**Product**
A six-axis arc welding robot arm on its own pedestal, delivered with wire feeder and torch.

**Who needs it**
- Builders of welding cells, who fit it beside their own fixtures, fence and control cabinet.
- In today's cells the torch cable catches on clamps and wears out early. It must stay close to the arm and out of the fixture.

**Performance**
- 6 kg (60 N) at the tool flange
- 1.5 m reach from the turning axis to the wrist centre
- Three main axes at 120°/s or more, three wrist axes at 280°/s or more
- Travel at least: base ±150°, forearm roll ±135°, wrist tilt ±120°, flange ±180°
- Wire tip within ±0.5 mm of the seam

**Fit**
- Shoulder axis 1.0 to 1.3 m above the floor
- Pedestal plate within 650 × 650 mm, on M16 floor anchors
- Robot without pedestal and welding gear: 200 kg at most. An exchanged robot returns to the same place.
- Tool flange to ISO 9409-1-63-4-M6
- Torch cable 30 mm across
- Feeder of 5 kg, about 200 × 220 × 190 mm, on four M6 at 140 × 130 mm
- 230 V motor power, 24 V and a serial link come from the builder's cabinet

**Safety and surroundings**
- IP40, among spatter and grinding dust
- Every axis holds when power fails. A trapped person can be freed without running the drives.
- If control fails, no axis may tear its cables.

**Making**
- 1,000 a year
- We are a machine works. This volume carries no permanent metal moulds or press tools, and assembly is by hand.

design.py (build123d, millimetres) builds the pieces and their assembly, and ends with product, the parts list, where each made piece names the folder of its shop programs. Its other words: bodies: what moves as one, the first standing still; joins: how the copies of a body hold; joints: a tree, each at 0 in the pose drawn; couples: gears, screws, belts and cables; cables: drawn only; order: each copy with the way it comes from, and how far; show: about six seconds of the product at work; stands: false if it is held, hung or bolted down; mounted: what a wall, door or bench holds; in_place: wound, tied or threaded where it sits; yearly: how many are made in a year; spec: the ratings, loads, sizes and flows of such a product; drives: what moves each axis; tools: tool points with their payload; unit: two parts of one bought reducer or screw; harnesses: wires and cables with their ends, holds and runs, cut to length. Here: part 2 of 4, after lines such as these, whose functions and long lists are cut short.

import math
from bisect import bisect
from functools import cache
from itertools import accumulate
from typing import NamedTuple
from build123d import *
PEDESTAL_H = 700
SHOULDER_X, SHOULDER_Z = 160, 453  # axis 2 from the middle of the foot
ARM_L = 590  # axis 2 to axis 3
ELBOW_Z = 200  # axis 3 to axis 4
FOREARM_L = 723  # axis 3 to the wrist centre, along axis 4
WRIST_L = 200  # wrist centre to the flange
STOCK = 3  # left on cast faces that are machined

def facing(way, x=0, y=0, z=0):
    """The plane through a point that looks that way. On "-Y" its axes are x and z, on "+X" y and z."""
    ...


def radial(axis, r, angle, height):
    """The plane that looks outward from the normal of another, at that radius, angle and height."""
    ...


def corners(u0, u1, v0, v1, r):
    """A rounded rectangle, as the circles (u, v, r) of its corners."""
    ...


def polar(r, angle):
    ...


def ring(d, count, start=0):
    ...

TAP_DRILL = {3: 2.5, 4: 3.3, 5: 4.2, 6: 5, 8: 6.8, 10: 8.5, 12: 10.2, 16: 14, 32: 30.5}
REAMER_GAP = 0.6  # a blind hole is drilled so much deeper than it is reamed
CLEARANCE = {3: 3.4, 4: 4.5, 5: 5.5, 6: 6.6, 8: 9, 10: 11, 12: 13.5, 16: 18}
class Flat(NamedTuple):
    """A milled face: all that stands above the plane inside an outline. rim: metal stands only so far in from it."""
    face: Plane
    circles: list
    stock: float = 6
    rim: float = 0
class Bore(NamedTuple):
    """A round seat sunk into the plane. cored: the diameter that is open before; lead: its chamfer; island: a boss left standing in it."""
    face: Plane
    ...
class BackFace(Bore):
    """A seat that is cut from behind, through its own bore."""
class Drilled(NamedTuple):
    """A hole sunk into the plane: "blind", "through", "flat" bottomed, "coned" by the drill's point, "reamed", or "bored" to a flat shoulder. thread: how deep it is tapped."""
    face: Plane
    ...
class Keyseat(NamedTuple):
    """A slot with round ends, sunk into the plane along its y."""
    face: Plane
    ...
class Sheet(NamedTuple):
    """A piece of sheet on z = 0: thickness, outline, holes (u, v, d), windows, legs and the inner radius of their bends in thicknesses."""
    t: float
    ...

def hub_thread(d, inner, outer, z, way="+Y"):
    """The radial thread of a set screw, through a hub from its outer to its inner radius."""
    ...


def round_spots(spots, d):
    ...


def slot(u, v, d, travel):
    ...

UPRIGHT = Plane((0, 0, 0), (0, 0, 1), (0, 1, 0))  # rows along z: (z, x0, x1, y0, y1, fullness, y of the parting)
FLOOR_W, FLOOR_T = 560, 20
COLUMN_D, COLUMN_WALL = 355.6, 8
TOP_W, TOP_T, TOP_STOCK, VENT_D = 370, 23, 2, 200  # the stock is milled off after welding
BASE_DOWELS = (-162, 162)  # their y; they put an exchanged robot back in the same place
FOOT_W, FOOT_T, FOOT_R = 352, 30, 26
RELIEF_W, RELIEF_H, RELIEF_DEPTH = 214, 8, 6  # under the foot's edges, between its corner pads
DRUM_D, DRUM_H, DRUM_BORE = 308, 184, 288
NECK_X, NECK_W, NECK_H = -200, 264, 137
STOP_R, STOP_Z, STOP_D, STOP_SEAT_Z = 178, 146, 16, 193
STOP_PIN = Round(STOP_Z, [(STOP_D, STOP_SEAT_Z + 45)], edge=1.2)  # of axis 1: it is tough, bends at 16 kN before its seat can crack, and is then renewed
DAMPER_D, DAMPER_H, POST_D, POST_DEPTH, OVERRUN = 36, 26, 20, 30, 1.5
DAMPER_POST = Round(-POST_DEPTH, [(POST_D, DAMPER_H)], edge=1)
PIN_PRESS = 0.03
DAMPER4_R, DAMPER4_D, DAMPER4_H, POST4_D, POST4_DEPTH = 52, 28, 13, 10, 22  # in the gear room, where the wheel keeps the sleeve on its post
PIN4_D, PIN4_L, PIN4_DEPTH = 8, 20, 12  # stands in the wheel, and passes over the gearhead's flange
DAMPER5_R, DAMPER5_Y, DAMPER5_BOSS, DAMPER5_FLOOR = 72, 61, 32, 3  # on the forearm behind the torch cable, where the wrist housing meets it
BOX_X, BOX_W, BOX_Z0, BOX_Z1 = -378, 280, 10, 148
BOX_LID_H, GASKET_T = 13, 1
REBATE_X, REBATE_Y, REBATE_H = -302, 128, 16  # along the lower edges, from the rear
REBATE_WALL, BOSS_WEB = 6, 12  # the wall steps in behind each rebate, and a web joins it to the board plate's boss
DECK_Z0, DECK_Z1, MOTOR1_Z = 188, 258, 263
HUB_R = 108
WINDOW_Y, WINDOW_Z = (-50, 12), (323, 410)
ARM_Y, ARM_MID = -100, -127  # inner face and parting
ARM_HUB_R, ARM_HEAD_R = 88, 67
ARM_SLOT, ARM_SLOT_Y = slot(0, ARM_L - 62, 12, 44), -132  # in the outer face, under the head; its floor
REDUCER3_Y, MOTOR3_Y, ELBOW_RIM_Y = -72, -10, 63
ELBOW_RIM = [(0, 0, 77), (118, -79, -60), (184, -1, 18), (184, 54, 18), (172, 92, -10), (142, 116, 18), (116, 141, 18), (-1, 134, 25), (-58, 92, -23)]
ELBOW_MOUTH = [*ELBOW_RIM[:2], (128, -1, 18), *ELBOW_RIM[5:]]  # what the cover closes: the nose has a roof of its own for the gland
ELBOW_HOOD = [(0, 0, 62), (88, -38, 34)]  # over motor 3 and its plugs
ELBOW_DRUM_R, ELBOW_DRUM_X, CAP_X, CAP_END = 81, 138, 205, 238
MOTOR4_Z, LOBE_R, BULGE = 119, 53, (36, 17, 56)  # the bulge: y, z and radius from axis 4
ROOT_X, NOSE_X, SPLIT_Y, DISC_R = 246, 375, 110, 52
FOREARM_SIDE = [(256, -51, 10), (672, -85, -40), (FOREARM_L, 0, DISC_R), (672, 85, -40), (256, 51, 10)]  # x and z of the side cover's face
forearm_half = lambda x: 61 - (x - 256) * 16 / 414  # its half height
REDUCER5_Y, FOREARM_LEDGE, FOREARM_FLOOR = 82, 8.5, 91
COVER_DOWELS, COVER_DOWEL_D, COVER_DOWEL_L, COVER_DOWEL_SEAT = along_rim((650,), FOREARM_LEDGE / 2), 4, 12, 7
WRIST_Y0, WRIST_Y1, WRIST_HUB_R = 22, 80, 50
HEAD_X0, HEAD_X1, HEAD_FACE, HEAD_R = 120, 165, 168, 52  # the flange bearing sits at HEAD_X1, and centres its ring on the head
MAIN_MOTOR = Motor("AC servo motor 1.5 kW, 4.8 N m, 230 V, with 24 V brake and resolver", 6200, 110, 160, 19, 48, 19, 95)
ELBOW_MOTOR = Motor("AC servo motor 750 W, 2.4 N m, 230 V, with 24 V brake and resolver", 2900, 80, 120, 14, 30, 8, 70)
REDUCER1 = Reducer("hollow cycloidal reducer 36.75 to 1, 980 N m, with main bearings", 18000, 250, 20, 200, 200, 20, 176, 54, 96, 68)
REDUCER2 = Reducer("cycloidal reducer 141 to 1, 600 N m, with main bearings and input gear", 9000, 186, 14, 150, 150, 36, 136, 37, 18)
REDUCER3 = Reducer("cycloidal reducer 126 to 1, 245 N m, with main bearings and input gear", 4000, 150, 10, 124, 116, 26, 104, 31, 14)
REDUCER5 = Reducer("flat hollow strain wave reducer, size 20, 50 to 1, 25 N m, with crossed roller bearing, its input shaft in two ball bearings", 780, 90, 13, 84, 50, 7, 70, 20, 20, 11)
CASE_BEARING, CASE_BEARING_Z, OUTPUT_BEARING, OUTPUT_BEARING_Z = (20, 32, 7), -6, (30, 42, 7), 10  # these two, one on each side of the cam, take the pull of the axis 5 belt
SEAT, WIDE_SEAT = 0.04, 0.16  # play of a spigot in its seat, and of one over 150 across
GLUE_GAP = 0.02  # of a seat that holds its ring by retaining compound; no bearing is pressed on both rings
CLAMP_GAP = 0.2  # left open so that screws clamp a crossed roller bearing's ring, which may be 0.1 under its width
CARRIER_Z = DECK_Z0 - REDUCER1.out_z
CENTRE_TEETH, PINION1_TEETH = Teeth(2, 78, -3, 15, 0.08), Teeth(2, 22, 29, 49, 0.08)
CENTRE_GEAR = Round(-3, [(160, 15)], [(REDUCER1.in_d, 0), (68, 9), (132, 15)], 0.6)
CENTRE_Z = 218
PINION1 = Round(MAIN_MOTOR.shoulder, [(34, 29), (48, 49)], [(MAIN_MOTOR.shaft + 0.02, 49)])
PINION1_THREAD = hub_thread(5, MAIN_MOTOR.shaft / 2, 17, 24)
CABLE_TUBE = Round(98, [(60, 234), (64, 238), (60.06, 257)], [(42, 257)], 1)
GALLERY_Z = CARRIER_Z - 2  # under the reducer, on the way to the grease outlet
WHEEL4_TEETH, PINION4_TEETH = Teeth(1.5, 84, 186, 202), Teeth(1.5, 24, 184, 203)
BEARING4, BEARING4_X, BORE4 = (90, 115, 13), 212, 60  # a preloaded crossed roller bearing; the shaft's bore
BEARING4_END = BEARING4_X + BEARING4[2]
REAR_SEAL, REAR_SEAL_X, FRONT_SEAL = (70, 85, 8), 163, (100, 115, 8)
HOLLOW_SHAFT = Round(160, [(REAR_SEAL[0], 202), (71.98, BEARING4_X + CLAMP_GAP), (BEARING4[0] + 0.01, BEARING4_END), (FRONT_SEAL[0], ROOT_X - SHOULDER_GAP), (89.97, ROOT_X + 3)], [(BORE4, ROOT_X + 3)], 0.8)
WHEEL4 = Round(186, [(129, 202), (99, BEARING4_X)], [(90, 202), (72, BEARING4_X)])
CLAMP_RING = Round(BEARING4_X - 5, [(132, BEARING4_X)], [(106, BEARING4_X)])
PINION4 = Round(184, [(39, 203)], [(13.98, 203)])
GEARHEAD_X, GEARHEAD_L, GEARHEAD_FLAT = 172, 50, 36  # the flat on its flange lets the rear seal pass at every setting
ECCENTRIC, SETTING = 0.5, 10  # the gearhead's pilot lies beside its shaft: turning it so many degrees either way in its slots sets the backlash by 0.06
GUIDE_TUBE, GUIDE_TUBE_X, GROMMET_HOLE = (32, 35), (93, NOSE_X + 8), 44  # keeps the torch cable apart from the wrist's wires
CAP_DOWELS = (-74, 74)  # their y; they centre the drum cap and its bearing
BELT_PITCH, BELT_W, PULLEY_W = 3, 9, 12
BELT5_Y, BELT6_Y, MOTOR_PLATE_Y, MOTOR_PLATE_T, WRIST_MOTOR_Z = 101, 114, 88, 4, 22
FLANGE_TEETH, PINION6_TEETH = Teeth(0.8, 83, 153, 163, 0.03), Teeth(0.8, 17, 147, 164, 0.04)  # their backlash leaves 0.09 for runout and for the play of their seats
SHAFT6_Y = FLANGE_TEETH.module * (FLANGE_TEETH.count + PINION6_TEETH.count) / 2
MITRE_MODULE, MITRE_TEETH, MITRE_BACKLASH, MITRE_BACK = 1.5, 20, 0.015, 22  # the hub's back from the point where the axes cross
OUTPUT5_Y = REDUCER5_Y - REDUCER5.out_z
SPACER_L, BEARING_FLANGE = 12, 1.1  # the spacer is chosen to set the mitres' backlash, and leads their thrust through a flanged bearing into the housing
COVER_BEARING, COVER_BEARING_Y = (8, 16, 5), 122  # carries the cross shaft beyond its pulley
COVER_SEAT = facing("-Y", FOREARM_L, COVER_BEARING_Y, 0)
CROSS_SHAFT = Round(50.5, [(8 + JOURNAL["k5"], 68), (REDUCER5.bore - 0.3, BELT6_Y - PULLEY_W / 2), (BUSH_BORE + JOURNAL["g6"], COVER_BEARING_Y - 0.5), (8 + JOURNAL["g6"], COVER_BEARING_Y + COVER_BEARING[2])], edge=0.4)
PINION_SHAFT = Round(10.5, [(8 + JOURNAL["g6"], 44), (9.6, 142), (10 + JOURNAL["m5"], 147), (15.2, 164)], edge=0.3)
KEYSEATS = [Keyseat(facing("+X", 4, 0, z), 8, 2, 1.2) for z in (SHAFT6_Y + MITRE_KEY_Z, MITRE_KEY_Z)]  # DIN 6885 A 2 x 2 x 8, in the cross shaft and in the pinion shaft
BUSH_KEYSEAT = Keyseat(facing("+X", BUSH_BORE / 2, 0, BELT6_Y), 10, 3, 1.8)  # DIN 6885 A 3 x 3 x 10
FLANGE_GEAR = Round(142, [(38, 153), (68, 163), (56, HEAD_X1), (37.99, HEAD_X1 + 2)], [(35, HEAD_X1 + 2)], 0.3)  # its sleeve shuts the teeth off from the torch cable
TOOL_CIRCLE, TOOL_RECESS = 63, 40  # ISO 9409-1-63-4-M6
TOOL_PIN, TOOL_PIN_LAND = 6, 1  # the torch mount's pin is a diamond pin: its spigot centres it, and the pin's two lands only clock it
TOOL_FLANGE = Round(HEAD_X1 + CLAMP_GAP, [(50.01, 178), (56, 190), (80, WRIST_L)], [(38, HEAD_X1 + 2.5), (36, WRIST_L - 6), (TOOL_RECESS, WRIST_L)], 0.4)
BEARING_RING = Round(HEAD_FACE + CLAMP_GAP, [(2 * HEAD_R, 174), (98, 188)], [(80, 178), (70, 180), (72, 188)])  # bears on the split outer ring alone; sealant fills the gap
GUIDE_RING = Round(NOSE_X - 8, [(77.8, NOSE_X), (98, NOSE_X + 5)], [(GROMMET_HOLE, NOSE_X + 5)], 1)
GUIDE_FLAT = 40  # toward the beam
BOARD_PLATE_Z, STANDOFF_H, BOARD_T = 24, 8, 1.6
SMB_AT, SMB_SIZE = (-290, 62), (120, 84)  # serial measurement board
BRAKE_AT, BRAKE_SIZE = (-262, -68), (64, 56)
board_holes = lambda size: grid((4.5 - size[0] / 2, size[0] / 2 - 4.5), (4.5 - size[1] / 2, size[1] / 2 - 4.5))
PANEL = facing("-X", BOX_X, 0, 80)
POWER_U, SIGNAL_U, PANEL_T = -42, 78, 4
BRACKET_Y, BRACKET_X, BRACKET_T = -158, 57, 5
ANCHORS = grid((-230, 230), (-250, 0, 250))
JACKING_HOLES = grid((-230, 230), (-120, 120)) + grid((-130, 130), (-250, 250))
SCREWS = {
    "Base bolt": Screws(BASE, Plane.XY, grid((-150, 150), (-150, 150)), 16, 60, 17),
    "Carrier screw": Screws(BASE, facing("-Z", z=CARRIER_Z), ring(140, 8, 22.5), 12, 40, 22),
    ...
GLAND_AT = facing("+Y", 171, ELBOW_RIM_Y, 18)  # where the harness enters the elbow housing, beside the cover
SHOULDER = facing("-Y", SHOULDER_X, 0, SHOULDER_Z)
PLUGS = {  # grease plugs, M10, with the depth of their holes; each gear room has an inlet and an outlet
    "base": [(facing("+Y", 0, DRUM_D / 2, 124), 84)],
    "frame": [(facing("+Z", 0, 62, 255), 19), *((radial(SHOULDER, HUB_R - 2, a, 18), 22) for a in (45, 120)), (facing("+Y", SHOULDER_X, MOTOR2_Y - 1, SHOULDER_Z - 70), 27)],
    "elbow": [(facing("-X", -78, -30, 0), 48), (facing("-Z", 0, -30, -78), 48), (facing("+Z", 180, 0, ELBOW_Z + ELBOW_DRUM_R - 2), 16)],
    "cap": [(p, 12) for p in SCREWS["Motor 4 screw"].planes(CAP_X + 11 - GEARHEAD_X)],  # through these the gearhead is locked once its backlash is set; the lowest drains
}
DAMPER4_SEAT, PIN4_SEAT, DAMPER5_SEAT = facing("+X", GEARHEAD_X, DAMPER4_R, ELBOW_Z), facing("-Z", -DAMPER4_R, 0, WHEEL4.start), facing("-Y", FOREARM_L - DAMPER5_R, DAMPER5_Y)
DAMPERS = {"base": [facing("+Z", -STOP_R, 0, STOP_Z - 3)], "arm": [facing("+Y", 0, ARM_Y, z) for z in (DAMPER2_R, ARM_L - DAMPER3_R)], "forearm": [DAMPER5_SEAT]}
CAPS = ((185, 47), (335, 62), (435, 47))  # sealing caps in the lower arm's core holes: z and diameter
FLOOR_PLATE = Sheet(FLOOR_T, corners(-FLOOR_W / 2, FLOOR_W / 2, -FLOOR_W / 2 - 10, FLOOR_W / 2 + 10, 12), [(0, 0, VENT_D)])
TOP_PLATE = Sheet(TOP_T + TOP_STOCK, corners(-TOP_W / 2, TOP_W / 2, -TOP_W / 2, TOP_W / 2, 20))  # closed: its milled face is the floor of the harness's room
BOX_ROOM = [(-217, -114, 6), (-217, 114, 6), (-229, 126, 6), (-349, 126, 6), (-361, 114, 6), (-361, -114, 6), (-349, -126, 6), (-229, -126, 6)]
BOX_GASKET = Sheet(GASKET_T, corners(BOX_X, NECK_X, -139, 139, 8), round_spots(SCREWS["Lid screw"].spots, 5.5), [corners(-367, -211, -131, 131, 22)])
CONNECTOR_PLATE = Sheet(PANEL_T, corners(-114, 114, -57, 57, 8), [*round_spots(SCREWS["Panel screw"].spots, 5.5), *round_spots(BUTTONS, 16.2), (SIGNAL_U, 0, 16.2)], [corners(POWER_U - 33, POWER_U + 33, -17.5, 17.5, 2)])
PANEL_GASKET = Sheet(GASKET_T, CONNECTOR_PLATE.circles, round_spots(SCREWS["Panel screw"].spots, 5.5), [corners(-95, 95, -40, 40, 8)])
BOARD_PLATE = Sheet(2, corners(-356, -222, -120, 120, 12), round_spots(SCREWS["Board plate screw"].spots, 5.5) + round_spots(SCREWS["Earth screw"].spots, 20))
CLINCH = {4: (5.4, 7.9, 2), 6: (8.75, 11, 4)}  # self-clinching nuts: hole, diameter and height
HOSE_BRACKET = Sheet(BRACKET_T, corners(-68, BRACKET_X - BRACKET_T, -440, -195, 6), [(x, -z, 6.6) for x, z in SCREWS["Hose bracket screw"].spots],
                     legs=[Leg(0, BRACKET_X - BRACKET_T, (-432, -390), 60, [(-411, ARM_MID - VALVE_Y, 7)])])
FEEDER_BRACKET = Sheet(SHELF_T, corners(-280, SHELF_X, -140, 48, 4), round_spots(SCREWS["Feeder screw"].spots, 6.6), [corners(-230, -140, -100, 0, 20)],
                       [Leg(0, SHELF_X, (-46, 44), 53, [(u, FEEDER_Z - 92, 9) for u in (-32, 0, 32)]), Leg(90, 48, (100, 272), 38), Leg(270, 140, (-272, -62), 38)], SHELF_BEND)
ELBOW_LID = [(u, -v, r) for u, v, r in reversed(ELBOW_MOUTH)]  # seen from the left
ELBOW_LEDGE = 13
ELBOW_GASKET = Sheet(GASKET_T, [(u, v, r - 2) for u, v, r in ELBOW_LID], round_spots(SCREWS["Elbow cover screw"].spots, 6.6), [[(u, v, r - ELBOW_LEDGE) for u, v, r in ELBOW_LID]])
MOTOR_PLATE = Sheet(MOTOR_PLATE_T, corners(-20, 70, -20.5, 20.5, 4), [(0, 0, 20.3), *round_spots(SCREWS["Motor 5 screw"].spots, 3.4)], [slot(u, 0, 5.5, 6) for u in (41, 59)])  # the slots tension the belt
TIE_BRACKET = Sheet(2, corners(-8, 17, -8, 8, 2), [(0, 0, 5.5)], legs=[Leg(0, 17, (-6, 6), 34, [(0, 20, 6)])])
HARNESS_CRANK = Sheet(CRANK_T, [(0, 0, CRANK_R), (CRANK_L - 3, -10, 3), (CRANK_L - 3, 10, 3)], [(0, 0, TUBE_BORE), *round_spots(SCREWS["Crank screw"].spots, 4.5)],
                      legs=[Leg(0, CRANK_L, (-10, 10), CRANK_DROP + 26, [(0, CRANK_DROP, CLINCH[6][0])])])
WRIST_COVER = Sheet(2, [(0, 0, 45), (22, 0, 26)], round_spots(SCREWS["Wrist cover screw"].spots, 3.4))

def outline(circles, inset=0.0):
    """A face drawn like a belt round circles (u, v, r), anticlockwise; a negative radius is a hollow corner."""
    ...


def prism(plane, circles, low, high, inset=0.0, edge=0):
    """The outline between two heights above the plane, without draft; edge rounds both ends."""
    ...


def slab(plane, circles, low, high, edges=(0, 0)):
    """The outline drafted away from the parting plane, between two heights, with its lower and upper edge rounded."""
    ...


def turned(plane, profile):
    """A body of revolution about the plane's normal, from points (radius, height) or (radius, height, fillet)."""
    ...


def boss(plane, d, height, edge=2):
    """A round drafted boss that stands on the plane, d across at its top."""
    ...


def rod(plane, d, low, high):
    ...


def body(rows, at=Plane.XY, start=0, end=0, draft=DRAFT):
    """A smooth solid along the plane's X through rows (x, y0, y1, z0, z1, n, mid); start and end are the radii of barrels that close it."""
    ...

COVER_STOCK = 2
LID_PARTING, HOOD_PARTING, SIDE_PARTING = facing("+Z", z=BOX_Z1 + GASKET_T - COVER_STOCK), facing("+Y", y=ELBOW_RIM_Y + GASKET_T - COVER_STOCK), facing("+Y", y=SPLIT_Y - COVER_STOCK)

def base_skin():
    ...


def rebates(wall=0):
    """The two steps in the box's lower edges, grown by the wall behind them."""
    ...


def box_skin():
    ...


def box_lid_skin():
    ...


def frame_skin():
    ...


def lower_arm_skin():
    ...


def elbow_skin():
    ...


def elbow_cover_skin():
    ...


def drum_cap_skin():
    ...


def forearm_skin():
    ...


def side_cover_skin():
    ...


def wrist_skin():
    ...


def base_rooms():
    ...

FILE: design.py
@cache
def box_rooms():
    with BuildPart() as room:
        add(slab(Plane.XY.offset(BOX_Z1 + STOCK), BOX_ROOM, BOX_Z0 + 7 - BOX_Z1 - STOCK, 0))
        add(prism(facing("+X"), corners(-65, 65, 22, 102, 14), -230, NECK_X + 6))
        add(prism(facing("+X"), corners(-95, 95, 40, 120, 8), BOX_X - 6, -350))
        add(rebates(REBATE_WALL), mode=Mode.SUBTRACT)
        add([boss(p, 15, 12, 1) for p in SCREWS["Board plate screw"].planes(-12)], mode=Mode.SUBTRACT)
        webs = [corners(x - BOSS_WEB / 2, x + BOSS_WEB / 2, *sorted((y, math.copysign(REBATE_Y, y))), 2) for x, y in SCREWS["Board plate screw"].spots if x < REBATE_X]
        add([slab(Plane.XY, web, BOX_Z0, BOARD_PLATE_Z - 2, (0, 1)) for web in webs], mode=Mode.SUBTRACT)
        add([boss(p, 14, 20, 1) for p in SCREWS["Earth screw"].planes(-18)], mode=Mode.SUBTRACT)
    return [room.part]


def box_lid_rooms():
    return [slab(LID_PARTING, corners(-364, -214, -128, 128, 24), 0, BOX_LID_H - 4, (0, 4))]


@cache
def frame_rooms():
    under = turned(Plane.XY, [(0, 172), (146, 172), (145, 240, 5), (130, 240, 5), (128, 180), (97, 180), (97, 219), (116, 221, 5), (116, 240, 5), (50, 240), (44, 235), (27, 235), (27, DECK_Z1 + 1), (0, DECK_Z1 + 1)])
    hub = turned(facing("+Y", SHOULDER_X, 0, SHOULDER_Z), [(0, -70), (72, -70), (72, -32), (88, -30, 6), (88, 20, 6), (44, 20), (44, 50), (0, 50)])
    low, high = WINDOW_Z
    window = prism(Plane.XZ, [(282, low + 8, 8), (282, high - 8, 8), (256, high - 8, 8), (SHOULDER_X, SHOULDER_Z, -100), (78, 356, 10), (55, 345, -8), (46, 328, 8), (46, 274, 8), (214, 276, 10), (256, low - 10, -10)], -WINDOW_Y[1], -WINDOW_Y[0], edge=5)
    bridge = slab(Plane.XY.offset(245), corners(-155, -120, -38, 38, 6), -43, 0, (4, 0))  # backs the bore of the pinion
    return [under - bridge, hub, window]


@cache
def lower_arm_rooms():
    with BuildPart() as room:
        add(body([(z, -w, w, -149, -109, 8, ARM_MID) for z, w in ((140, 67), (230, 59), (400, 48), (475, 48))], UPRIGHT))
        add([rod(facing("+Y", 0, 0, z), d - 6, ARM_MID, ARM_Y + STOCK) for z, d in CAPS])
    return [room.part]


@cache
def elbow_rooms():
    with BuildPart() as room:
        add(prism(Plane.XZ, ELBOW_RIM, -ELBOW_RIM_Y - STOCK - 4, -MOTOR3_Y - STOCK, ELBOW_LEDGE, 4))
        roof = prism(Plane.XZ, corners(120, 210, -30, 118, 4), -80, ELBOW_LEDGE - ELBOW_RIM_Y)
        add(roof - prism(Plane.XZ, ELBOW_MOUTH, -90, 0, ELBOW_LEDGE - 0.5), mode=Mode.SUBTRACT)
        add(prism(Plane.XZ, corners(-14, 147, 86, 153, 14), -46, 52, edge=5))
        add(turned(Plane.XZ, [(0, 0), (32, 0), (32, 47), (55, 47), (55, 76), (0, 76)]))
        add(turned(facing("+X", 0, 0, ELBOW_Z), [(0, 95), (GROMMET_HOLE / 2, 95), (GROMMET_HOLE / 2, 105), (33, 105, 4), (35, 140), (38, 146), (38, GEARHEAD_X + STOCK), (64, GEARHEAD_X + STOCK), (64, CAP_X + 6), (0, CAP_X + 6)]))
        add(turned(facing("+X", 0, 0, MOTOR4_Z), [(0, 130), (28, 130), (28, GEARHEAD_X + STOCK), (37, GEARHEAD_X + STOCK), (37, CAP_X + 6), (0, CAP_X + 6)]))
        add(prism(Plane.XY, corners(107, 140, -10, 40, 8), 140, 180))
        add(prism(Plane.XY, corners(5, 25, -60, -32, 6), 140, 158), mode=Mode.SUBTRACT)  # boss of the package clip
    return [room.part]


def elbow_cover_rooms():
    return [slab(HOOD_PARTING, [(u, v, r - 4.5) for u, v, r in ELBOW_HOOD], 0, 53.5, (0, 5))]


def drum_cap_rooms():
    return [rod(facing("+X", z=ELBOW_Z), 100, CAP_X - STOCK, CAP_END + STOCK)]


def side_cover_rooms():
    with BuildPart() as room:
        add(slab(SIDE_PARTING, [(u, v, r - FOREARM_LEDGE) for u, v, r in FOREARM_SIDE], 0, 14))
        add([boss(facing("+Y", FOREARM_L, SPLIT_Y, 0), 82, 17.5, 3), slab(SIDE_PARTING, corners(610, 663, -25, 25, 13), 0, 18.5, (0, 4))])
        add([rod(p, 15, -COVER_STOCK, 20) for p in SCREWS["Side cover screw"].planes()], mode=Mode.SUBTRACT)
        add(rod(SCREWS["Cover clip screw"].face, 14, -11, 0), mode=Mode.SUBTRACT)
        add(boss(COVER_SEAT.offset(-6), 26, 6 + COVER_STOCK, 1), mode=Mode.SUBTRACT)
    return [room.part]


@cache
def forearm_rooms():
    floor = [(259, 10), (358, 10), (367, 46.5), (426, 46.5), (455, 58), (520, 69), (630, 79), (650, 82), (666, FOREARM_FLOOR), (780, FOREARM_FLOOR), (780, SPLIT_Y + STOCK), (259, SPLIT_Y + STOCK)]
    with BuildPart() as room:
        add(prism(Plane.XZ, FOREARM_SIDE, -SPLIT_Y - STOCK, 0, FOREARM_LEDGE))
        add(Solid.extrude(Face(Wire.make_polygon([(x, y, -70) for x, y in floor])), (0, 0, 140)), mode=Mode.INTERSECT)
        add([rod(p, 11, -SPLIT_Y, STOCK) for p in SCREWS["Side cover screw"].planes()], mode=Mode.SUBTRACT)  # ribs for the cover's screws
        add(turned(facing("+X"), [(0, ROOT_X - 8), (27, ROOT_X - 8), (27, 261), (40, 261), (40, NOSE_X - 22), (37, NOSE_X - 18), (37, NOSE_X + 55), (0, NOSE_X + 55)]))
        add(rod(facing("+Y", FOREARM_L), REDUCER5.spigot - 2 * STOCK, REDUCER5_Y - STOCK, FOREARM_FLOOR))
        for z in (-WRIST_MOTOR_Z, WRIST_MOTOR_Z):  # ribs under the motor plates
            add(prism(Plane.XZ, slot(454, z, 14, 18), -MOTOR_PLATE_Y - 2, -40), mode=Mode.SUBTRACT)
        add(prism(Plane.XZ, corners(250, 277, -60, -20, 5), -MOTOR_PLATE_Y - 2, -70), mode=Mode.SUBTRACT)  # boss of the tie bracket
        add(rod(DAMPER5_SEAT, DAMPER5_BOSS, -POST_DEPTH - DAMPER5_FLOOR, 0), mode=Mode.SUBTRACT)  # boss of the damper post
    return [room.part]


@cache
def wrist_rooms():
    return [turned(facing("+Y"), [(0, 17), (32, 17), (32, 51), (19, 51), (19, 67), (44, 67), (44, 85), (0, 85)]), turned(facing("+X"), [(0, HEAD_X0 - 3), (19, HEAD_X0 - 3), (19, 150), (28, 150), (28, HEAD_FACE + 5), (0, HEAD_FACE + 5)])]


# ---------------------------------------------------------------- Machined features
def plug_holes(piece):
    return [hole for p, depth in PLUGS[piece] for hole in (Drilled(p.offset(5), 18, 5, "flat"), Drilled(p, 10, depth, "blind" if depth > 15 else "through", 10 if depth > 15 else depth))]


def post_seats(piece):
    return [Drilled(p, POST_D - PIN_PRESS, POST_DEPTH, "reamed") for p in DAMPERS[piece]]


def zero_holes(*planes, depth=5):
    """Calibration holes, one on each side of a joint: at its zero they line up and take the two pins of a gauge"""
    return [Drilled(p, 4, depth) for p in planes]


def lead_in(plane, d, lead):
    """The chamfer at the mouth of a seat that is already bored."""
    return Bore(plane, d, 1, d, lead)


def open_threads(d, depth, planes):
    return [Drilled(p, d, depth, "through", depth) for p in planes]


# Holes and threads by which the castings and the top plate are screwed to the mill's fixture; those into a closed room are blanked afterwards
TOP_HOLES, TOP_SINKS = ([Drilled(facing("+Z", x, y, TOP_PLATE.t), *size) for x, y in ring(240, 6)] for size in ((8, TOP_PLATE.t, "through"), (18, 6, "coned")))
BASE_THREADS = open_threads(8, 14, [facing("+Z", x, y, 124) for x, y in ring(236, 6)])
NECK_THREADS = open_threads(8, 14, [facing("-Y", -150, -131, 80), facing("+Y", -150, 131, 80)])
DECK_THREADS = open_threads(8, 18, [facing("+Z", *polar(137, a), DECK_Z1) for a in (50, 130, 230, 305)])
ARM_THREADS = open_threads(8, 8, [facing("-Y", x, -157, z) for z, _ in CAPS[::2] for x in (-10, 10)])
ELBOW_THREADS = open_threads(6, 16, [facing("-Y", 126, -23, 3)]) + open_threads(6, 10, [facing("-Y", x, -61, 120) for x in (20, 90)])
FOREARM_THREADS = [hole for x, y in ((495, 57), (610, 69)) for hole in open_threads(6, 10, [facing("-Y", x, y, z) for z in (-22, 22)])]
EQUIPMENT_THREADS = open_threads(6, 10, [facing("+Z", x, y, forearm_half(x)) for x, y in ((287, 84), (316, 59), (568, 98))])  # on top of the forearm, blanked too
WRIST_PORTS = open_threads(6, 17, [radial(facing("+X"), HEAD_R, a, 157) for a in (180, 300)])  # grease inlet and outlet of axis 6, blanked too

S = SCREWS
COVER_SINKS = S["Side cover screw"].sunk(16, d=11)
CUTS = {
    "floor_plate": [*(Drilled(facing("+Z", x, y, FLOOR_T), 18, FLOOR_T, "through") for x, y in ANCHORS), *open_threads(16, FLOOR_T, [facing("+Z", x, y, FLOOR_T) for x, y in JACKING_HOLES])],
    "top_plate": [
        *TOP_SINKS, *TOP_HOLES, Flat(facing("+Z", z=TOP_T), corners(-188, 188, -188, 188, 2), TOP_STOCK), *S["Base bolt"]._replace(grip=TOP_PLATE.t).clear(),
        *(Drilled(facing("+Z", 0, y, TOP_T), 11.98, 14, "reamed") for y in BASE_DOWELS)],
    "base": [
        Flat(facing("-Z"), corners(-210, 180, -180, 180, 2), STOCK), *S["Base bolt"].clear(True), *S["Carrier screw"].sunk(3),
        *(Flat(facing("-Z", z=RELIEF_H).rotated((0, 0, a)), corners(FOOT_W / 2 - RELIEF_DEPTH, FOOT_W / 2 + 18, -RELIEF_W / 2, RELIEF_W / 2, 11), RELIEF_H) for a in (-90, 0, 90)),
        Bore(facing("+Z", z=CARRIER_Z + 3), REDUCER1.out_d, 3, 60), Bore(facing("+Z", z=CARRIER_Z), 112, CARRIER_Z - GALLERY_Z, 60, 0), Bore(facing("+Z", z=GALLERY_Z), 80, 8.5, 60), Bore(facing("+Z", z=GALLERY_Z - 8.5), 66, 14, 60, 0),
        *S["Carrier screw"].clear(True), *S["Base bolt"].sunk(17, 3), *(Drilled(facing("-Z", 0, y), 12.02, 12, "reamed") for y in BASE_DOWELS),
        Drilled(DAMPERS["base"][0].offset(2), DAMPER_D + 2, 2, "flat"), *post_seats("base"), Flat(facing("+Z", z=GALLERY_Z), corners(-11.5, 11.5, 42, 82, 11), 2), Drilled(facing("+Z", 0, 75, GALLERY_Z), 7, 6),
        *plug_holes("base"), *zero_holes(facing("+Y", 0, DRUM_D / 2 + 0.5, 174)),
        Flat(S["Box screw"].face, corners(-135, 135, -58, 82, 2)), *S["Box screw"].tapped(),
        *NECK_THREADS, *BASE_THREADS],
    "connector_box": [
        Flat(facing("+Z", z=BOX_Z1), corners(-386, -192, -142, 142, 2), STOCK), *S["Lid screw"].tapped(), *S["Board plate screw"].tapped(), *S["Earth screw"].sunk(2, d=16), *S["Earth screw"].tapped(),
        Flat(facing("+Z", z=BOX_Z1 - 16), corners(-372, -308, -149, -136, 5.5), 16),  # notch to lever the lid off
        Flat(facing("+X", NECK_X, 0, 80), corners(-142, 142, -72, 72, 2)), *S["Box screw"].clear(True),
        Flat(PANEL, corners(-142, 142, -72, 72, 2)), *S["Panel screw"].tapped(15), *S["Box screw"].sunk(5)],
    "box_lid": [Flat(facing("-Z", z=BOX_Z1 + GASKET_T), corners(-400, -196, -146, 146, 2), 2), *S["Lid screw"].sunk(7), *S["Lid screw"].clear()],
    "frame": [
        Flat(facing("-Z", z=DECK_Z0), corners(-172, 160, -160, 160, 90), 5.5), Bore(facing("-Z", z=DECK_Z0), REDUCER1.spigot, 33, 194), Bore(facing("-Z", z=235), 100, 3, 54, 0), Bore(facing("-Z", z=238), 60, 21, 54),
        *S["Reducer 1 screw"].tapped(), Drilled(facing("-Z", STOP_R, 0, STOP_SEAT_Z), STOP_D - PIN_PRESS, STOP_PIN.outside[0][1] - STOP_SEAT_Z, "reamed"),
        Flat(S["Motor 1 screw"].face, corners(-60, 60, -60, 60, 2), 5), Bore(S["Motor 1 screw"].face, MAIN_MOTOR.pilot, 9), Bore(S["Motor 1 screw"].face.offset(-9), 54, 42, lead=0), *S["Motor 1 screw"].tapped(),
        Bore(S["Reducer 2 screw"].face.offset(STOCK), 194, STOCK, 144, 0), Bore(S["Reducer 2 screw"].face, REDUCER2.spigot, 36, 144), *S["Reducer 2 screw"].tapped(),
        Flat(S["Motor 2 screw"].face, corners(-83, 83, -83, 83, 80), STOCK), Bore(S["Motor 2 screw"].face, MAIN_MOTOR.pilot, 27, 88), *S["Motor 2 screw"].tapped(),
        Bore(S["Frame clip screw"].face.offset(4), 32, 4, lead=0), *S["Frame clip screw"].tapped(), *plug_holes("frame"), *DECK_THREADS,
        *zero_holes(facing("+Y", 0, 156.5, 198), radial(SHOULDER, HUB_R, 160, 45), depth=7)],
    "lower_arm": [
        Flat(facing("+Y", 0, ARM_Y, 0), corners(-84, 84, -ARM_L - 66, 84, 60), STOCK), Bore(facing("+Y", 0, ARM_Y, 0), REDUCER2.out_d, 3), Bore(facing("+Y", 0, ARM_Y, ARM_L), REDUCER3.out_d, 3),
        *(Bore(facing("+Y", 0, ARM_Y, z), d, 7, d - 6) for z, d in CAPS), *S["Shoulder screw"].clear(True), *S["Elbow screw"].clear(True), *post_seats("arm"), *S["Arm clip screw"].tapped(10),
        Flat(S["Hose bracket screw"].face, corners(-28, 48, 222, 418, 2), STOCK), Bore(S["Shoulder screw"].face.offset(54), 132, 30, lead=0), Bore(S["Elbow screw"].face.offset(46), 104, 18, lead=0, island=60), *S["Hose bracket screw"].tapped(11),
        Flat(facing("-Y", y=ARM_MID + 15), corners(BRACKET_X, BRACKET_X + 24, 380, 442, 11), 29), Flat(facing("-Y", y=ARM_SLOT_Y), ARM_SLOT, 19), *S["Hose tab screw"].tapped(10), *ARM_THREADS,
        *zero_holes(radial(facing("-Y"), ARM_HUB_R + 4, 160, 120), facing("-X", -ARM_HEAD_R, -120, ARM_L), depth=7)],
    "elbow_housing": [
        Bore(S["Reducer 3 screw"].face.offset(STOCK), 156, STOCK, 110, 0), Bore(S["Reducer 3 screw"].face, REDUCER3.spigot, 28, 64), *S["Reducer 3 screw"].tapped(),
        Flat(S["Elbow cover screw"].face, ELBOW_LID, STOCK, ELBOW_LEDGE), Flat(S["Elbow cover screw"].face, corners(-82, 212, -128, 82, 11), STOCK), Drilled(GLAND_AT, 32, ELBOW_LEDGE, "through", ELBOW_LEDGE),
        Bore(S["Motor 3 screw"].face.offset(STOCK), 112, STOCK, 64, 0), Bore(S["Motor 3 screw"].face, ELBOW_MOTOR.pilot, 12, 64), *S["Motor 3 screw"].tapped(), *S["Elbow cover screw"].tapped(),
        Bore(S["Elbow tie screw"].face.offset(STOCK), 48, STOCK, lead=0), *S["Elbow tie screw"].tapped(),
        Flat(S["Drum cap screw"].face, corners(-84, 98, -138, 84, 40), 5), Bore(facing("+X", CAP_X, 0, ELBOW_Z), 134, CAP_X - GEARHEAD_X, 76), Drilled(DAMPER4_SEAT, POST4_D - 0.02, POST4_DEPTH, "reamed"),
        Bore(facing("+X", GEARHEAD_X, 0, ELBOW_Z), REAR_SEAL[1], GEARHEAD_X - REAR_SEAL_X, 76),
        Bore(facing("+X", CAP_X, ECCENTRIC, MOTOR4_Z), 79, CAP_X - GEARHEAD_X, 74, 0), Bore(S["Motor 4 screw"].face, 60, 42, 56), *S["Motor 4 screw"].tapped(), *S["Drum cap screw"].tapped(),
        Flat(S["Feeder bracket screw"].face, corners(-76, 76, -54, 14, 11), 9), *S["Feeder bracket screw"].tapped(),
        *(Drilled(facing("+X", CAP_X, y, ELBOW_Z), 4.98, 6, "reamed") for y in CAP_DOWELS), *plug_holes("elbow"), *ELBOW_THREADS, *zero_holes(facing("-X", -79, -48, 0)),
        Flat(S["Package clip screw"].face, corners(-34, 14, -12, 12, 11), 2), *S["Package clip screw"].tapped(), Flat(S["Air clip screw"].face, corners(-12, 12, -14, 32, 11), 2), *S["Air clip screw"].tapped(12)],
    "elbow_cover": [Flat(facing("-Y", 0, ELBOW_RIM_Y + GASKET_T, 0), corners(-80, 205, -80, 162, 2), 2), *S["Elbow cover screw"].sunk(3), *S["Elbow cover screw"].clear(True)],
    "drum_cap": [
        Flat(facing("-X", CAP_X, 0, ELBOW_Z), corners(-84, 98, -84, 138, 40), STOCK), Bore(facing("-X", CAP_X, 0, ELBOW_Z), 134, BEARING4_X + CLAMP_GAP - CAP_X, 100, 0),
        Bore(facing("-X", BEARING4_X + CLAMP_GAP, 0, ELBOW_Z), BEARING4[1], BEARING4[2] - CLAMP_GAP, 100, 0.5), Bore(facing("-X", BEARING4_END, 0, ELBOW_Z), 106, 6, 100, 0), *S["Clamp ring screw"].tapped(), *S["Drum cap screw"].clear(True),
        Flat(facing("+X", CAP_END, 0, ELBOW_Z), corners(-72, 72, -72, 72, 70), STOCK), Bore(facing("+X", CAP_END, 0, ELBOW_Z), *FRONT_SEAL[1:], 100), *S["Drum cap screw"].sunk(18), *plug_holes("cap"), *zero_holes(facing("-Z", 232, 0, ELBOW_Z - 68)),
        *(Drilled(facing("-X", CAP_X, y, ELBOW_Z), 5.02, 7, "reamed") for y in CAP_DOWELS)],
    "forearm": [
        Flat(S["Side cover screw"].face, corners(236, 780, -64, 64, 2), STOCK), Flat(S["Motor plate screw"].face, corners(432, 476, -36, 36, 11), 2), *S["Reducer 5 screw"].sunk(2),
        Bore(facing("+Y", FOREARM_L, FOREARM_FLOOR, 0), REDUCER5.spigot, FOREARM_FLOOR + 1 - REDUCER5_Y, REDUCER5.spigot - 2 * STOCK, 0.3),
        *(Drilled(facing("+Y", x, SPLIT_Y, z), COVER_DOWEL_D - 0.02, COVER_DOWEL_SEAT, "reamed") for x, z in COVER_DOWELS),
        Flat(S["Forearm tie screw"].face, corners(-9, 16, -18, 12, 5.5), 2), *S["Side cover screw"].tapped(), *S["Motor plate screw"].tapped(), *S["Forearm tie screw"].tapped(), *S["Reducer 5 screw"].clear(),
        Bore(facing("-Y", FOREARM_L, 72, 0), 108, REDUCER5_Y - 72, lead=0), lead_in(facing("-Y", FOREARM_L, REDUCER5_Y, 0), REDUCER5.spigot, 0.8),
        Bore(DAMPER5_SEAT.offset(STOCK), DAMPER_D, STOCK, lead=0), Drilled(DAMPER5_SEAT, POST_D - PIN_PRESS, POST_DEPTH, "bored"), lead_in(DAMPER5_SEAT, POST_D - PIN_PRESS, 0.4),
        Flat(facing("-X", ROOT_X), corners(-62, 116, -64, 64, 2), 5.5), Bore(facing("-X", ROOT_X), 90, 3, 54, 0.5), Bore(facing("-X", ROOT_X + 3), BORE4, 13, 54, 0), BackFace(S["Forearm screw"].face.offset(13), 79, 3, BORE4, 0), *S["Forearm screw"].clear(True),
        Flat(facing("+X", NOSE_X), [(GUIDE_FLAT - 10.5, 30, 11), (0, 0, 51), (GUIDE_FLAT - 10.5, -30, 11)], 56), Bore(facing("+X", NOSE_X), 78, 22, 74, 0), *S["Guide ring screw"].tapped(),
        *EQUIPMENT_THREADS, *FOREARM_THREADS, *zero_holes(facing("-Z", 266, 0, -58), facing("-Z", FOREARM_L, 87, -DISC_R))],
    "side_cover": [
        Flat(facing("-Y", 0, SPLIT_Y, 0), corners(240, 780, -64, 64, 2), 2), *COVER_SINKS, *S["Side cover screw"].clear(True), *S["Cover clip screw"].tapped(11),
        *(Drilled(facing("-Y", x, SPLIT_Y, z), COVER_DOWEL_D + 0.02, COVER_DOWEL_L - COVER_DOWEL_SEAT + 0.5, "reamed") for x, z in COVER_DOWELS),
        Bore(COVER_SEAT.offset(COVER_STOCK), 36, COVER_STOCK, lead=0), Drilled(COVER_SEAT, COVER_BEARING[1] + GLUE_GAP, COVER_BEARING[2], "bored"), lead_in(COVER_SEAT, COVER_BEARING[1] + GLUE_GAP, 0.4),
        Drilled(COVER_SEAT, 13, COVER_BEARING[2] + 1, "flat")],
    "wrist_housing": [
        Flat(facing("+Y", 0, WRIST_Y1, 0), corners(-54, 54, -54, 54, 52), 4), Bore(facing("+Y", 0, WRIST_Y1, 0), 93, 16, 88), Bore(facing("+Y", 0, WRIST_Y1 - 16, 0), REDUCER5.out_d, 2, 38, 0.4), Bore(facing("+Y", 0, OUTPUT5_Y, 0), 44, 12, 38, 0),
        *S["Wrist screw"].clear(True), Flat(S["Wrist cover screw"].face, corners(-52, 52, -52, 52, 50), 4), Bore(S["Wrist cover screw"].face, 70, 32, 64), *S["Wrist cover screw"].tapped(),
        Flat(S["Wrist cover screw"].face.offset(-30), corners(22, MITRE_BACK + SPACER_L + BEARING_FLANGE, -15, 15, 5.5), 30),
        Flat(facing("+X", HEAD_FACE), corners(-54, 56, -54, 54, 52), 4), Bore(facing("+X", HEAD_FACE), 80, HEAD_FACE - HEAD_X1, 56, 0.4), Bore(facing("+X", HEAD_X1), 72, 17, 56, 0), Bore(facing("+X", HEAD_X1 - 17), 48, 4, 38, 0.4), Bore(facing("+X", HEAD_X1 - 21), 42, 28, 38, 0),
        *(Drilled(facing("+X", HEAD_FACE, SHAFT6_Y), *step) for step in ((19 + GLUE_GAP, 26, "bored"), (17, 125, "flat"), (16 + GLUE_GAP, 135, "reamed"))), *S["Bearing ring screw"].tapped(),
        *WRIST_PORTS, *S["Wrist clip screw"].tapped(), *zero_holes(facing("-Z", 0, 58, -WRIST_HUB_R))],
    "cable_tube": S["Crank screw"].tapped(),
    "centre_gear": S["Centre gear screw"].on(Plane.XY).clear(),
    "axis_1_pinion": [PINION1_THREAD],
    "hollow_shaft": S["Wheel screw"].on(facing("-Z", z=BEARING4_X)).tapped() + S["Forearm screw"].on(facing("+Z", z=ROOT_X + 3)).tapped(),
    "axis_4_wheel": [*S["Wheel screw"].on(facing("-Z", z=BEARING4_X)).clear(True), Drilled(PIN4_SEAT, PIN4_D - 0.02, PIN4_DEPTH, "reamed")],
    "clamp_ring": S["Clamp ring screw"].on(facing("-Z", z=BEARING4_X)).clear(),
    "guide_ring": [Flat(facing("+Z", z=NOSE_X - 0.5), corners(GUIDE_FLAT, 64, -44, 44, 11)), *S["Guide ring screw"].on(facing("+Z", z=NOSE_X)).clear()],
    "cross_shaft": [KEYSEATS[0], BUSH_KEYSEAT],
    "pinion_shaft": KEYSEATS[1:],
    "flange_gear": S["Flange gear screw"].on(facing("-Z", z=HEAD_X1)).clear(),
    "tool_flange": [*S["Flange gear screw"].on(facing("-Z", z=HEAD_X1)).tapped(), *S["Torch screw"].on(facing("+Z", z=WRIST_L)).tapped(10), Drilled(facing("+Z", TOOL_CIRCLE / 2, 0, WRIST_L), TOOL_PIN, 6, "reamed"),
                    *zero_holes(facing("-X", -40, 0, 195))],

    "bearing_ring": S["Bearing ring screw"].on(facing("+Z", z=HEAD_FACE)).clear() + zero_holes(facing("-X", -49, 0, 182)),
    "connector_plate": S["Socket screw"].on(Plane.XY.offset(PANEL_T)).tapped(PANEL_T),
    "board_plate": [Drilled(facing("+Z", x, y, 2), d, 2, "through") for name, d in (("Board screw", 4.2), ("Battery screw", CLINCH[4][0]), ("Base clip screw", CLINCH[6][0])) for x, y in S[name].spots],
    "hose_bracket": open_threads(5, BRACKET_T, [facing("+Z", x, -z, BRACKET_T) for x, z in S["Valve screw"].spots]),
}


def cutter(cut):
    """The metal that one feature takes away."""
    if isinstance(cut, Flat):
        return prism(cut.face, cut.circles, 0, cut.stock + 0.5)
    if isinstance(cut, Keyseat):
        return prism(cut.face, cut.circles(), -cut.depth, 0.5)
    r = cut.d / 2
    if isinstance(cut, Bore):
        mouth = [(r, -cut.lead), (r + cut.lead, 0)] if cut.lead else [(r, 0)]
        return turned(cut.face, [(cut.island / 2, 0), (cut.island / 2, -cut.depth), (r, -cut.depth), *mouth])
    if 0 < cut.thread < cut.depth:
        core = TAP_DRILL[cut.d] / 2
        return turned(cut.face, [(0, 0), (0, -cut.depth), (core, -cut.depth), (core, -cut.thread), (r, -cut.thread), (r, 0)])
    if cut.kind == "reamed":
        floor = -cut.depth - REAMER_GAP
        return turned(cut.face, [(0, 0), (0, floor - 0.36 * r), (r - 0.12, floor), (r - 0.12, -cut.depth), (r, -cut.depth), (r, 0)])
    if cut.kind == "coned":
        return turned(cut.face, [(0, 0), (0, -cut.depth - 0.6 * r), (r, -cut.depth), (r, 0)])
    return rod(cut.face, cut.d, -cut.depth, 0)


def machine(cuts):
    """Faces and seats, then holes, in the part that is being built."""
    for cut in cuts:
        if not isinstance(cut, Drilled):
            add(cutter(cut), mode=Mode.SUBTRACT)
    if holes := [cutter(cut) for cut in cuts if isinstance(cut, Drilled)]:
        add(holes, mode=Mode.SUBTRACT)


def casting(skin, rooms, cuts):
    with BuildPart() as piece:
        add(skin)
        add(rooms, mode=Mode.SUBTRACT)
        machine(cuts)
    return piece.part


def flank(count, module, backlash):
    """One side of an involute tooth of 20 degrees, as (radius, half angle) from the root to the tip."""
    pitch = module * count / 2
    base, root, tip = pitch * math.cos(math.radians(20)), pitch - 1.25 * module, pitch + module
    roll = lambda r: math.tan(a := math.acos(min(base / r, 1))) - a
    half = lambda r: math.degrees((math.pi * module / 2 - backlash) / (2 * pitch) + roll(pitch) - roll(r))
    return [(r, half(r)) for r in (root, max(base, root + 0.3 * module), pitch, tip + 0.05)]


def tooth_gaps(teeth):
    """All that lies outside the teeth of a spur gear that has a tooth on +x."""
    step, side, edges = 360 / teeth.count, flank(teeth.count, teeth.module, teeth.backlash), []
    for k in range(teeth.count):
        up, down = [polar(r, k * step - a) for r, a in side], [polar(r, k * step + a) for r, a in side[::-1]]
        edges += [Edge.make_line(*up[:2]), Edge.make_three_point_arc(*up[1:]), Edge.make_line(up[3], down[0]), Edge.make_three_point_arc(*down[:3]), Edge.make_line(*down[2:]), Edge.make_line(down[3], polar(side[0][0], (k + 1) * step - side[0][1]))]
    return Solid.extrude(Pos(0, 0, teeth.start) * Face(Wire.make_circle(side[3][0] + 2), [Wire(edges)]), (0, 0, teeth.to - teeth.start))


KEYS = {8: (2, 1), 10: (3, 1.4), 14: (5, 2.3), 19: (6, 2.8)}  # DIN 6885: width, and depth in the hub


def keyway(shaft, low, high, play=0.0):
    width, depth = KEYS[shaft]
    return Solid.make_box(shaft / 2 + depth - play, width, high - low, Plane((0, -width / 2, low)))


def lathe_part(shape, cuts=(), teeth=None, key=0):
    end = shape.outside[-1][1]
    with BuildPart() as piece:
        with BuildSketch(Plane.XZ):
            Polygon(*shape.contour(), *(shape.contour(inside=True) or [(0, shape.start), (0, end)])[::-1], align=None)
        revolve(axis=Axis.Z)
        if teeth:
            add(tooth_gaps(teeth), mode=Mode.SUBTRACT)
        if key:
            add(keyway(key, shape.start, end), mode=Mode.SUBTRACT)
        machine(cuts)
    return piece.part


def sheet_part(sheet, cuts=()):
    t, r = sheet.t, sheet.bend * sheet.t
    with BuildPart() as piece:
        with BuildSketch():
            add(outline(sheet.circles))
            for window in sheet.windows:
                add(outline(window), mode=Mode.SUBTRACT)
            for u, v, d in sheet.holes:
                with Locations((u, v)):
                    Circle(d / 2, mode=Mode.SUBTRACT)
        extrude(amount=t)
        for leg in sheet.legs:
            edge = Rot(0, 0, leg.heading) * Pos(leg.out, leg.span[0], 0)
            width = leg.span[1] - leg.span[0]
            add(edge * Solid.revolve(Face(Wire.make_polygon([(0, 0, 0), (0, width, 0), (0, width, t), (0, 0, t)])), 90, Axis((0, 0, r + t), (0, -1, 0))))
            add(edge * Solid.make_box(t, width, leg.height - r - t, Plane((r, 0, r + t))))
            for along, height, d in leg.holes:
                add(edge * rod(facing("+X", 0, along - leg.span[0], height), d, 0, r + 2 * t), mode=Mode.SUBTRACT)
        machine(cuts)
    return piece.part


def bare_board(size):
    return sheet_part(Sheet(BOARD_T, corners(-size[0] / 2, size[0] / 2, -size[1] / 2, size[1] / 2, 2), round_spots(board_holes(size), 3.2)))


# ---------------------------------------------------------------- Made pieces
def make_pedestal_column():
    with BuildPart() as column:
        with BuildSketch():
            Circle(COLUMN_D / 2)
            Circle(COLUMN_D / 2 - COLUMN_WALL, mode=Mode.SUBTRACT)
        extrude(amount=PEDESTAL_H - FLOOR_T - TOP_T)
    return column.part


def make_floor_plate():
    return sheet_part(FLOOR_PLATE, CUTS["floor_plate"])


def make_top_plate():
    return sheet_part(TOP_PLATE, CUTS["top_plate"])


def make_base():
    return casting(base_skin(), base_rooms(), CUTS["base"])


def make_connector_box():
    return casting(box_skin(), box_rooms(), CUTS["connector_box"])


def make_box_lid():
    return casting(box_lid_skin(), box_lid_rooms(), CUTS["box_lid"])


def make_frame():
    return casting(frame_skin(), frame_rooms(), CUTS["frame"])


def make_lower_arm():
    return casting(lower_arm_skin(), lower_arm_rooms(), CUTS["lower_arm"])


def make_elbow_housing():
    return casting(elbow_skin(), elbow_rooms(), CUTS["elbow_housing"])


def make_elbow_cover():
    return casting(elbow_cover_skin(), elbow_cover_rooms(), CUTS["elbow_cover"])


def make_drum_cap():
    return casting(drum_cap_skin(), drum_cap_rooms(), CUTS["drum_cap"])


def make_forearm():
    return casting(forearm_skin(), forearm_rooms(), CUTS["forearm"])


def make_side_cover():
    return casting(side_cover_skin(), side_cover_rooms(), CUTS["side_cover"])


def make_wrist_housing():
    return casting(wrist_skin(), wrist_rooms(), CUTS["wrist_housing"])


def make_cable_tube():
    return lathe_part(CABLE_TUBE, CUTS["cable_tube"])


def make_stop_pin():
    return lathe_part(STOP_PIN)


def make_damper_post():
    return lathe_part(DAMPER_POST)


def make_clamp_ring():
    return lathe_part(CLAMP_RING, CUTS["clamp_ring"])


def make_guide_tube():
    with BuildPart() as guide:
        with BuildSketch(Plane.XY.offset(GUIDE_TUBE_X[0])):
            Circle(GUIDE_TUBE[1] / 2)
            Circle(GUIDE_TUBE[0] / 2, mode=Mode.SUBTRACT)
        extrude(amount=GUIDE_TUBE_X[1] - GUIDE_TUBE_X[0])
    return guide.part


def make_centre_gear():
    return lathe_part(CENTRE_GEAR, CUTS["centre_gear"], CENTRE_TEETH)


def make_axis_1_pinion():
    return lathe_part(PINION1, CUTS["axis_1_pinion"], PINION1_TEETH, MAIN_MOTOR.shaft)


def make_hollow_shaft():
    return lathe_part(HOLLOW_SHAFT, CUTS["hollow_shaft"])


def make_axis_4_wheel():
    return lathe_part(WHEEL4, CUTS["axis_4_wheel"], WHEEL4_TEETH)


def make_axis_4_pinion():
    return lathe_part(PINION4, teeth=PINION4_TEETH, key=14)


def make_guide_ring():
    return lathe_part(GUIDE_RING, CUTS["guide_ring"])


def make_cross_shaft():
    return lathe_part(CROSS_SHAFT, CUTS["cross_shaft"])


def make_pinion_shaft():
    return lathe_part(PINION_SHAFT, CUTS["pinion_shaft"], PINION6_TEETH)


def make_flange_gear():
    return lathe_part(FLANGE_GEAR, CUTS["flange_gear"], FLANGE_TEETH)


def make_tool_flange():
    return lathe_part(TOOL_FLANGE, CUTS["tool_flange"])


def make_bearing_ring():
    return lathe_part(BEARING_RING, CUTS["bearing_ring"])


def make_connector_plate():
    return sheet_part(CONNECTOR_PLATE, CUTS["connector_plate"])


def make_board_plate():
    return sheet_part(BOARD_PLATE, CUTS["board_plate"])


def make_hose_bracket():
    return sheet_part(HOSE_BRACKET, CUTS["hose_bracket"])


def make_feeder_bracket():
    return sheet_part(FEEDER_BRACKET)


def make_motor_plate():
    return sheet_part(MOTOR_PLATE)


def make_tie_bracket():
    return sheet_part(TIE_BRACKET)


def make_harness_crank():
    return sheet_part(HARNESS_CRANK)


def make_box_gasket():
    return sheet_part(BOX_GASKET)


def make_panel_gasket():
    return sheet_part(PANEL_GASKET)


def make_elbow_gasket():
    return sheet_part(ELBOW_GASKET)


def make_wrist_cover():
    return sheet_part(WRIST_COVER)


def make_measurement_board():
    return bare_board(SMB_SIZE)


def make_brake_board():
    return bare_board(BRAKE_SIZE)


# ---------------------------------------------------------------- Bought parts
HEADS = {"ISO4762": {3: (5.5, 3, 2.5), 4: (7, 4, 3), 5: (8.5, 5, 4), 6: (10, 6, 5), 8: (13, 8, 6), 10: (16, 10, 8), 12: (18, 12, 10), 16: (24, 16, 14)},  # diameter, height, key
         "ISO7380": {3: (5.7, 1.65, 2), 4: (7.6, 2.2, 2.5), 5: (9.5, 2.75, 3), 6: (10.5, 3.3, 4)}, "plug": {10: (15, 3, 5)}}


def hexagon(across, low, high):
    return Solid.extrude(Pos(0, 0, low) * Face(Wire.make_polygon(ring(across / math.cos(math.pi / 6), 6))), (0, 0, high - low))


def block(x0, x1, y0, y1, z0, z1, r=0):
    solid = Solid.make_box(x1 - x0, y1 - y0, z1 - z0, Plane((x0, y0, z0)))
    return solid.fillet(r, solid.edges()) if r else solid


def tube(bore, od, low, high):
    return turned(Plane.XY, [(bore / 2, low), (od / 2, low), (od / 2, high), (bore / 2, high)])


def unit(bodies, hollows=(), cuts=()):
    with BuildPart() as piece:
        add(bodies)
        if hollows:
            add(hollows, mode=Mode.SUBTRACT)
        machine(cuts)
    return piece.part


@cache
def make_screw(standard, d, length):
    head, high, key = HEADS[standard][d]
    tip = min(0.12 * d, 0.6)
    crown = [(head / 2, 0.9 * high), (0.45 * head, high)] if standard != "ISO7380" else [(head / 2, 0.15 * high), (0.42 * head, 0.62 * high), (0.27 * head, high)]
    return unit([turned(Plane.XY, [(0, -length), (d / 2 - tip, -length), (d / 2, tip - length), (d / 2, 0), (head / 2, 0), *crown, (0, high)])], [hexagon(key, 0.45 * high, high)])


def make_set_screw(d, length):
    return unit([rod(Plane.XY, d, -length, 0)], [hexagon(d / 2, -0.4 * length, 0)])


def make_nut(d, across, height):
    return unit([hexagon(across, 0, height)], [rod(Plane.XY, d, 0, height)])


def make_clinch_nut(d):
    shank, across, height = CLINCH[d]
    return unit([tube(d, across, 0, height), tube(d, shank, -0.9, 0)])


def make_bearing(bore, od, width, flange=0):
    """The inner and the outer ring; the rolling elements are drawn as a ridge on the inner one"""
    mid, ridge, w = (bore + od) / 4, min((od - bore) / 9, width / 3), width / 2
    track = lambda r: [(r, 0), (r, w - ridge), (r + ridge, w), (r, w + ridge), (r, width)]
    inner = [(bore / 2, width), (bore / 2, 0), (mid - ridge, 0), *track(mid)[1:4], (mid - ridge, width)]
    rim = [(od / 2, flange), (od / 2 + 1, flange), (od / 2 + 1, 0)] if flange else [(od / 2, 0)]
    outer = [(od / 2, width), *rim, (mid + ridge / 2, 0), *track(mid + 0.04)[1:4], (mid + ridge / 2, width)]
    return turned(Plane.XY, inner), turned(Plane.XY, outer)


def sockets(motor):
    """The mouths of a motor's power and resolver sockets."""
    return [Plane((-0.53 * motor.side, way * 0.18 * motor.side, -0.86 * motor.length), (0, 0, 1), (-1, 0, 0)) for way in (-1, 1)]


O_RING_Z = 3.7  # from the flange, along the spigot


def o_ring_groove(seat, z):
    """It squeezes a cord of 2.5 by a fifth."""
    return tube(seat - 4, seat + 2, z - 1.7, z + 1.7)


def make_o_ring(seat):
    return Solid.make_torus(seat / 2 - 0.75, 1.25)


def make_motor_housing(motor, screws=None):
    s, length = motor.side / 2, motor.length
    notch = 0.68 * s
    with BuildPart() as housing:
        with BuildSketch():
            RectangleRounded(2 * s, 2 * notch, s / 14)
            RectangleRounded(2 * notch, 2 * s, s / 14)
            Circle(0.97 * s)
        extrude(amount=-length)
        if screws:
            add(prism(Plane.XY, corners(-s, s, -s, s, s / 4), -screws.grip, 0))
            add(rod(Plane.XY, motor.pilot - SEAT, 0, 7.5))
            add(block(-s / 2, s / 2, s - 4, 1.16 * s, 2 - length, -0.72 * length, 3))  # terminal box
            add(block(-s / 3, s / 3, -1.1 * s, 4 - s, 4 - length, -0.62 * length, 2))
            add(o_ring_groove(motor.pilot, O_RING_Z), mode=Mode.SUBTRACT)
            machine(screws.on(facing("-Z")).clear())
        for z in (-0.57 * length, -0.8 * length):  # seams of the brake and resolver housings
            add(block(-s, s, -s, s, z - 0.4, z + 0.4) - block(0.6 - s, s - 0.6, -s, s, -length, 0), mode=Mode.SUBTRACT)
        add([rod(mouth, 0.4 * s if screws else 0.55 * s, -0.15 * s, 0) for mouth in sockets(motor)])
        add([rod(Plane.XY, 1.7 * s, -0.93 * length, -0.12 * length), rod(Plane.XY, motor.shaft + 3.06, -0.98 * length, 10)], mode=Mode.SUBTRACT)
    return housing.part


def make_motor_rotor(motor):
    s, length, d = motor.side, motor.length, motor.shaft
    with BuildPart() as rotor:
        add([rod(Plane.XY, d + 3, -0.975 * length, motor.shoulder), rod(Plane.XY, d, 0, motor.reach)])
        add(rod(Plane.XY, 0.48 * s, -0.55 * length, -0.12 * length - 0.1))  # magnets
        add(rod(Plane.XY, 0.66 * s, -0.65 * length, -0.63 * length))  # brake disc
        add(rod(Plane.XY, 0.38 * s, -0.9 * length, -0.83 * length))  # resolver rotor
        add(keyway(d, motor.shoulder + 3, motor.reach - 2, 0.2))
    return rotor.part


def make_motor_stator(motor):
    return tube(0.5 * motor.side, 0.85 * motor.side, -0.56 * motor.length, -0.12 * motor.length)


def make_motor_brake(motor):
    s, length = motor.side, motor.length
    return unit([tube(motor.shaft + 6, 0.85 * s, -0.79 * length, -0.6 * length)], [rod(Plane.XY, 0.7 * s, -0.65 * length - 0.1, -0.63 * length + 0.1)])


def make_motor_resolver(motor):
    return tube(0.4 * motor.side, 0.85 * motor.side, -0.93 * motor.length, -0.82 * motor.length)


def make_planetary_case():
    pilot, screws = facing("+Z", ECCENTRIC), S["Motor 4 screw"]
    with BuildPart() as case:
        add([rod(pilot, 60 - SEAT, 0, GEARHEAD_L), rod(pilot, 78, GEARHEAD_L, GEARHEAD_L + screws.grip), rod(Plane.XY, 36, GEARHEAD_L, GEARHEAD_L + 10)])
        add([rod(Plane.XY, 48, 4, GEARHEAD_L - 6), rod(Plane.XY, 17.06, 0, 70), pilot * o_ring_groove(60, GEARHEAD_L - O_RING_Z)], mode=Mode.SUBTRACT)
        add(block(-20, 20, GEARHEAD_FLAT, 40, GEARHEAD_L, GEARHEAD_L + screws.grip), mode=Mode.SUBTRACT)
        with BuildSketch(pilot.offset(GEARHEAD_L)):
            for spot in screws.spots:
                SlotArc(Edge.make_three_point_arc(*(Vector(spot).rotate(Axis.Z, a) for a in (-SETTING, 0, SETTING))), CLEARANCE[screws.d])
        extrude(amount=screws.grip, mode=Mode.SUBTRACT)
    return case.part


def make_planetary_output():
    seat = GEARHEAD_L + PINION4.start - GEARHEAD_X
    return unit([rod(Plane.XY, 46, 4.1, GEARHEAD_L - 6.1), rod(Plane.XY, 17, 20, seat), rod(Plane.XY, 14, seat, seat + 18), keyway(14, seat + 2, seat + 16, 0.2)], [rod(Plane.XY, 11, 0, 17)])


BEVEL_HEAD = Plane((0, 0, -20), (0, 0, -1), (1, 0, 0)).offset(-20)  # where the motor sits on its bevel gearbox, whose output looks along +z


def make_bevel_case():
    hollows = [rod(Plane.XY, 27, -33, -8), rod(Plane.XY, 10.06, -38, 4), rod(BEVEL_HEAD, 11, 0, 10)]
    return unit([block(-20, 20, -20, 20, -40, 0, 2), rod(Plane.XY, 20, 0, 2.5)], hollows, S["Motor 5 screw"].on(Plane.XY).tapped())


def make_bevel_output(seat):
    return unit([rod(Plane.XY, 10, -37.9, seat), rod(Plane.XY, 25, -14.5, -8.1), rod(Plane.XY, 8, seat, seat + PULLEY_W), keyway(8, seat + 1, seat + PULLEY_W - 1, 0.1)])


def main_bearings(reducer, r):
    """The two raceways between a reducer's case and its output, at radius r."""
    w = min(reducer.out_z / 12, 4)
    return [point for z in (reducer.out_z * 0.18, reducer.out_z * 0.62) for point in ((r, z - w), (r + w, z), (r, z + w))]


def spigot_radius(seat):
    return (seat - (WIDE_SEAT if seat > 150 else SEAT)) / 2


def make_reducer_case(reducer, holes):
    spigot, r = spigot_radius(reducer.spigot), spigot_radius(reducer.out_d) + 0.07
    floor = 6 - reducer.back if spigot > r else 1
    nose = reducer.out_z - 4
    inside = [(r, nose), *main_bearings(reducer, r)[::-1], (r, floor), (reducer.in_d / 2 + 0.04, floor), (reducer.in_d / 2 + 0.04, -reducer.back)]
    outside = [(spigot - 1, -reducer.back), (spigot, 1 - reducer.back), (spigot, 0), (reducer.od / 2, 0), (reducer.od / 2, reducer.flange, 1), (reducer.nose / 2, reducer.flange), (reducer.nose / 2, nose, 1)]
    return unit([turned(Plane.XY, outside + inside)], [o_ring_groove(reducer.spigot, -O_RING_Z)] if spigot > r else [], holes)


def make_reducer_output(reducer, screws, hollows):
    """Drawn with its output face on z = 0."""
    r = spigot_radius(reducer.out_d)
    floor = 7 - reducer.back if reducer.spigot > reducer.out_d else 1.08
    profile = [(0, floor), (r, floor), *main_bearings(reducer, r), (r, reducer.out_z - 0.5), (r - 0.5, reducer.out_z), (0, reducer.out_z)]
    back = Pos(0, 0, -reducer.out_z)
    return unit([back * turned(Plane.XY, profile)], [back * h for h in hollows], screws.on(Plane.XY).tapped())


def make_reducer_1_input():
    top = DECK_Z0 - CENTRE_Z
    return unit([tube(REDUCER1.bore, REDUCER1.in_d - SEAT, top, 12), tube(REDUCER1.bore, 104, -13.9, -2)], cuts=S["Centre gear screw"].on(facing("-Z", z=top)).tapped())


def sleeve_thread(motor):
    return hub_thread(5, motor.shaft / 2, motor.shaft / 2 + 5.5, motor.shoulder + 8)


def make_input_gear(motor, reducer, length):
    """Drawn on its motor's shaft."""
    sleeve = rod(Plane.XY, motor.shaft + 11, motor.shoulder, motor.reach + 4)
    return unit([sleeve, rod(Plane.XY, reducer.in_d, motor.reach, length)], [rod(Plane.XY, motor.shaft + 0.02, 0, motor.reach + 1), keyway(motor.shaft, 0, motor.reach)], [sleeve_thread(motor)])


def make_reducer_5_case():
    _, od, width = CASE_BEARING
    inside = facing("+Z", z=CASE_BEARING_Z + width)
    return make_reducer_case(REDUCER5, [Bore(inside, od, width, lead=0), Bore(inside, od - 3, width + 1, lead=0), *S["Reducer 5 screw"].on(facing("-Z")).tapped()])
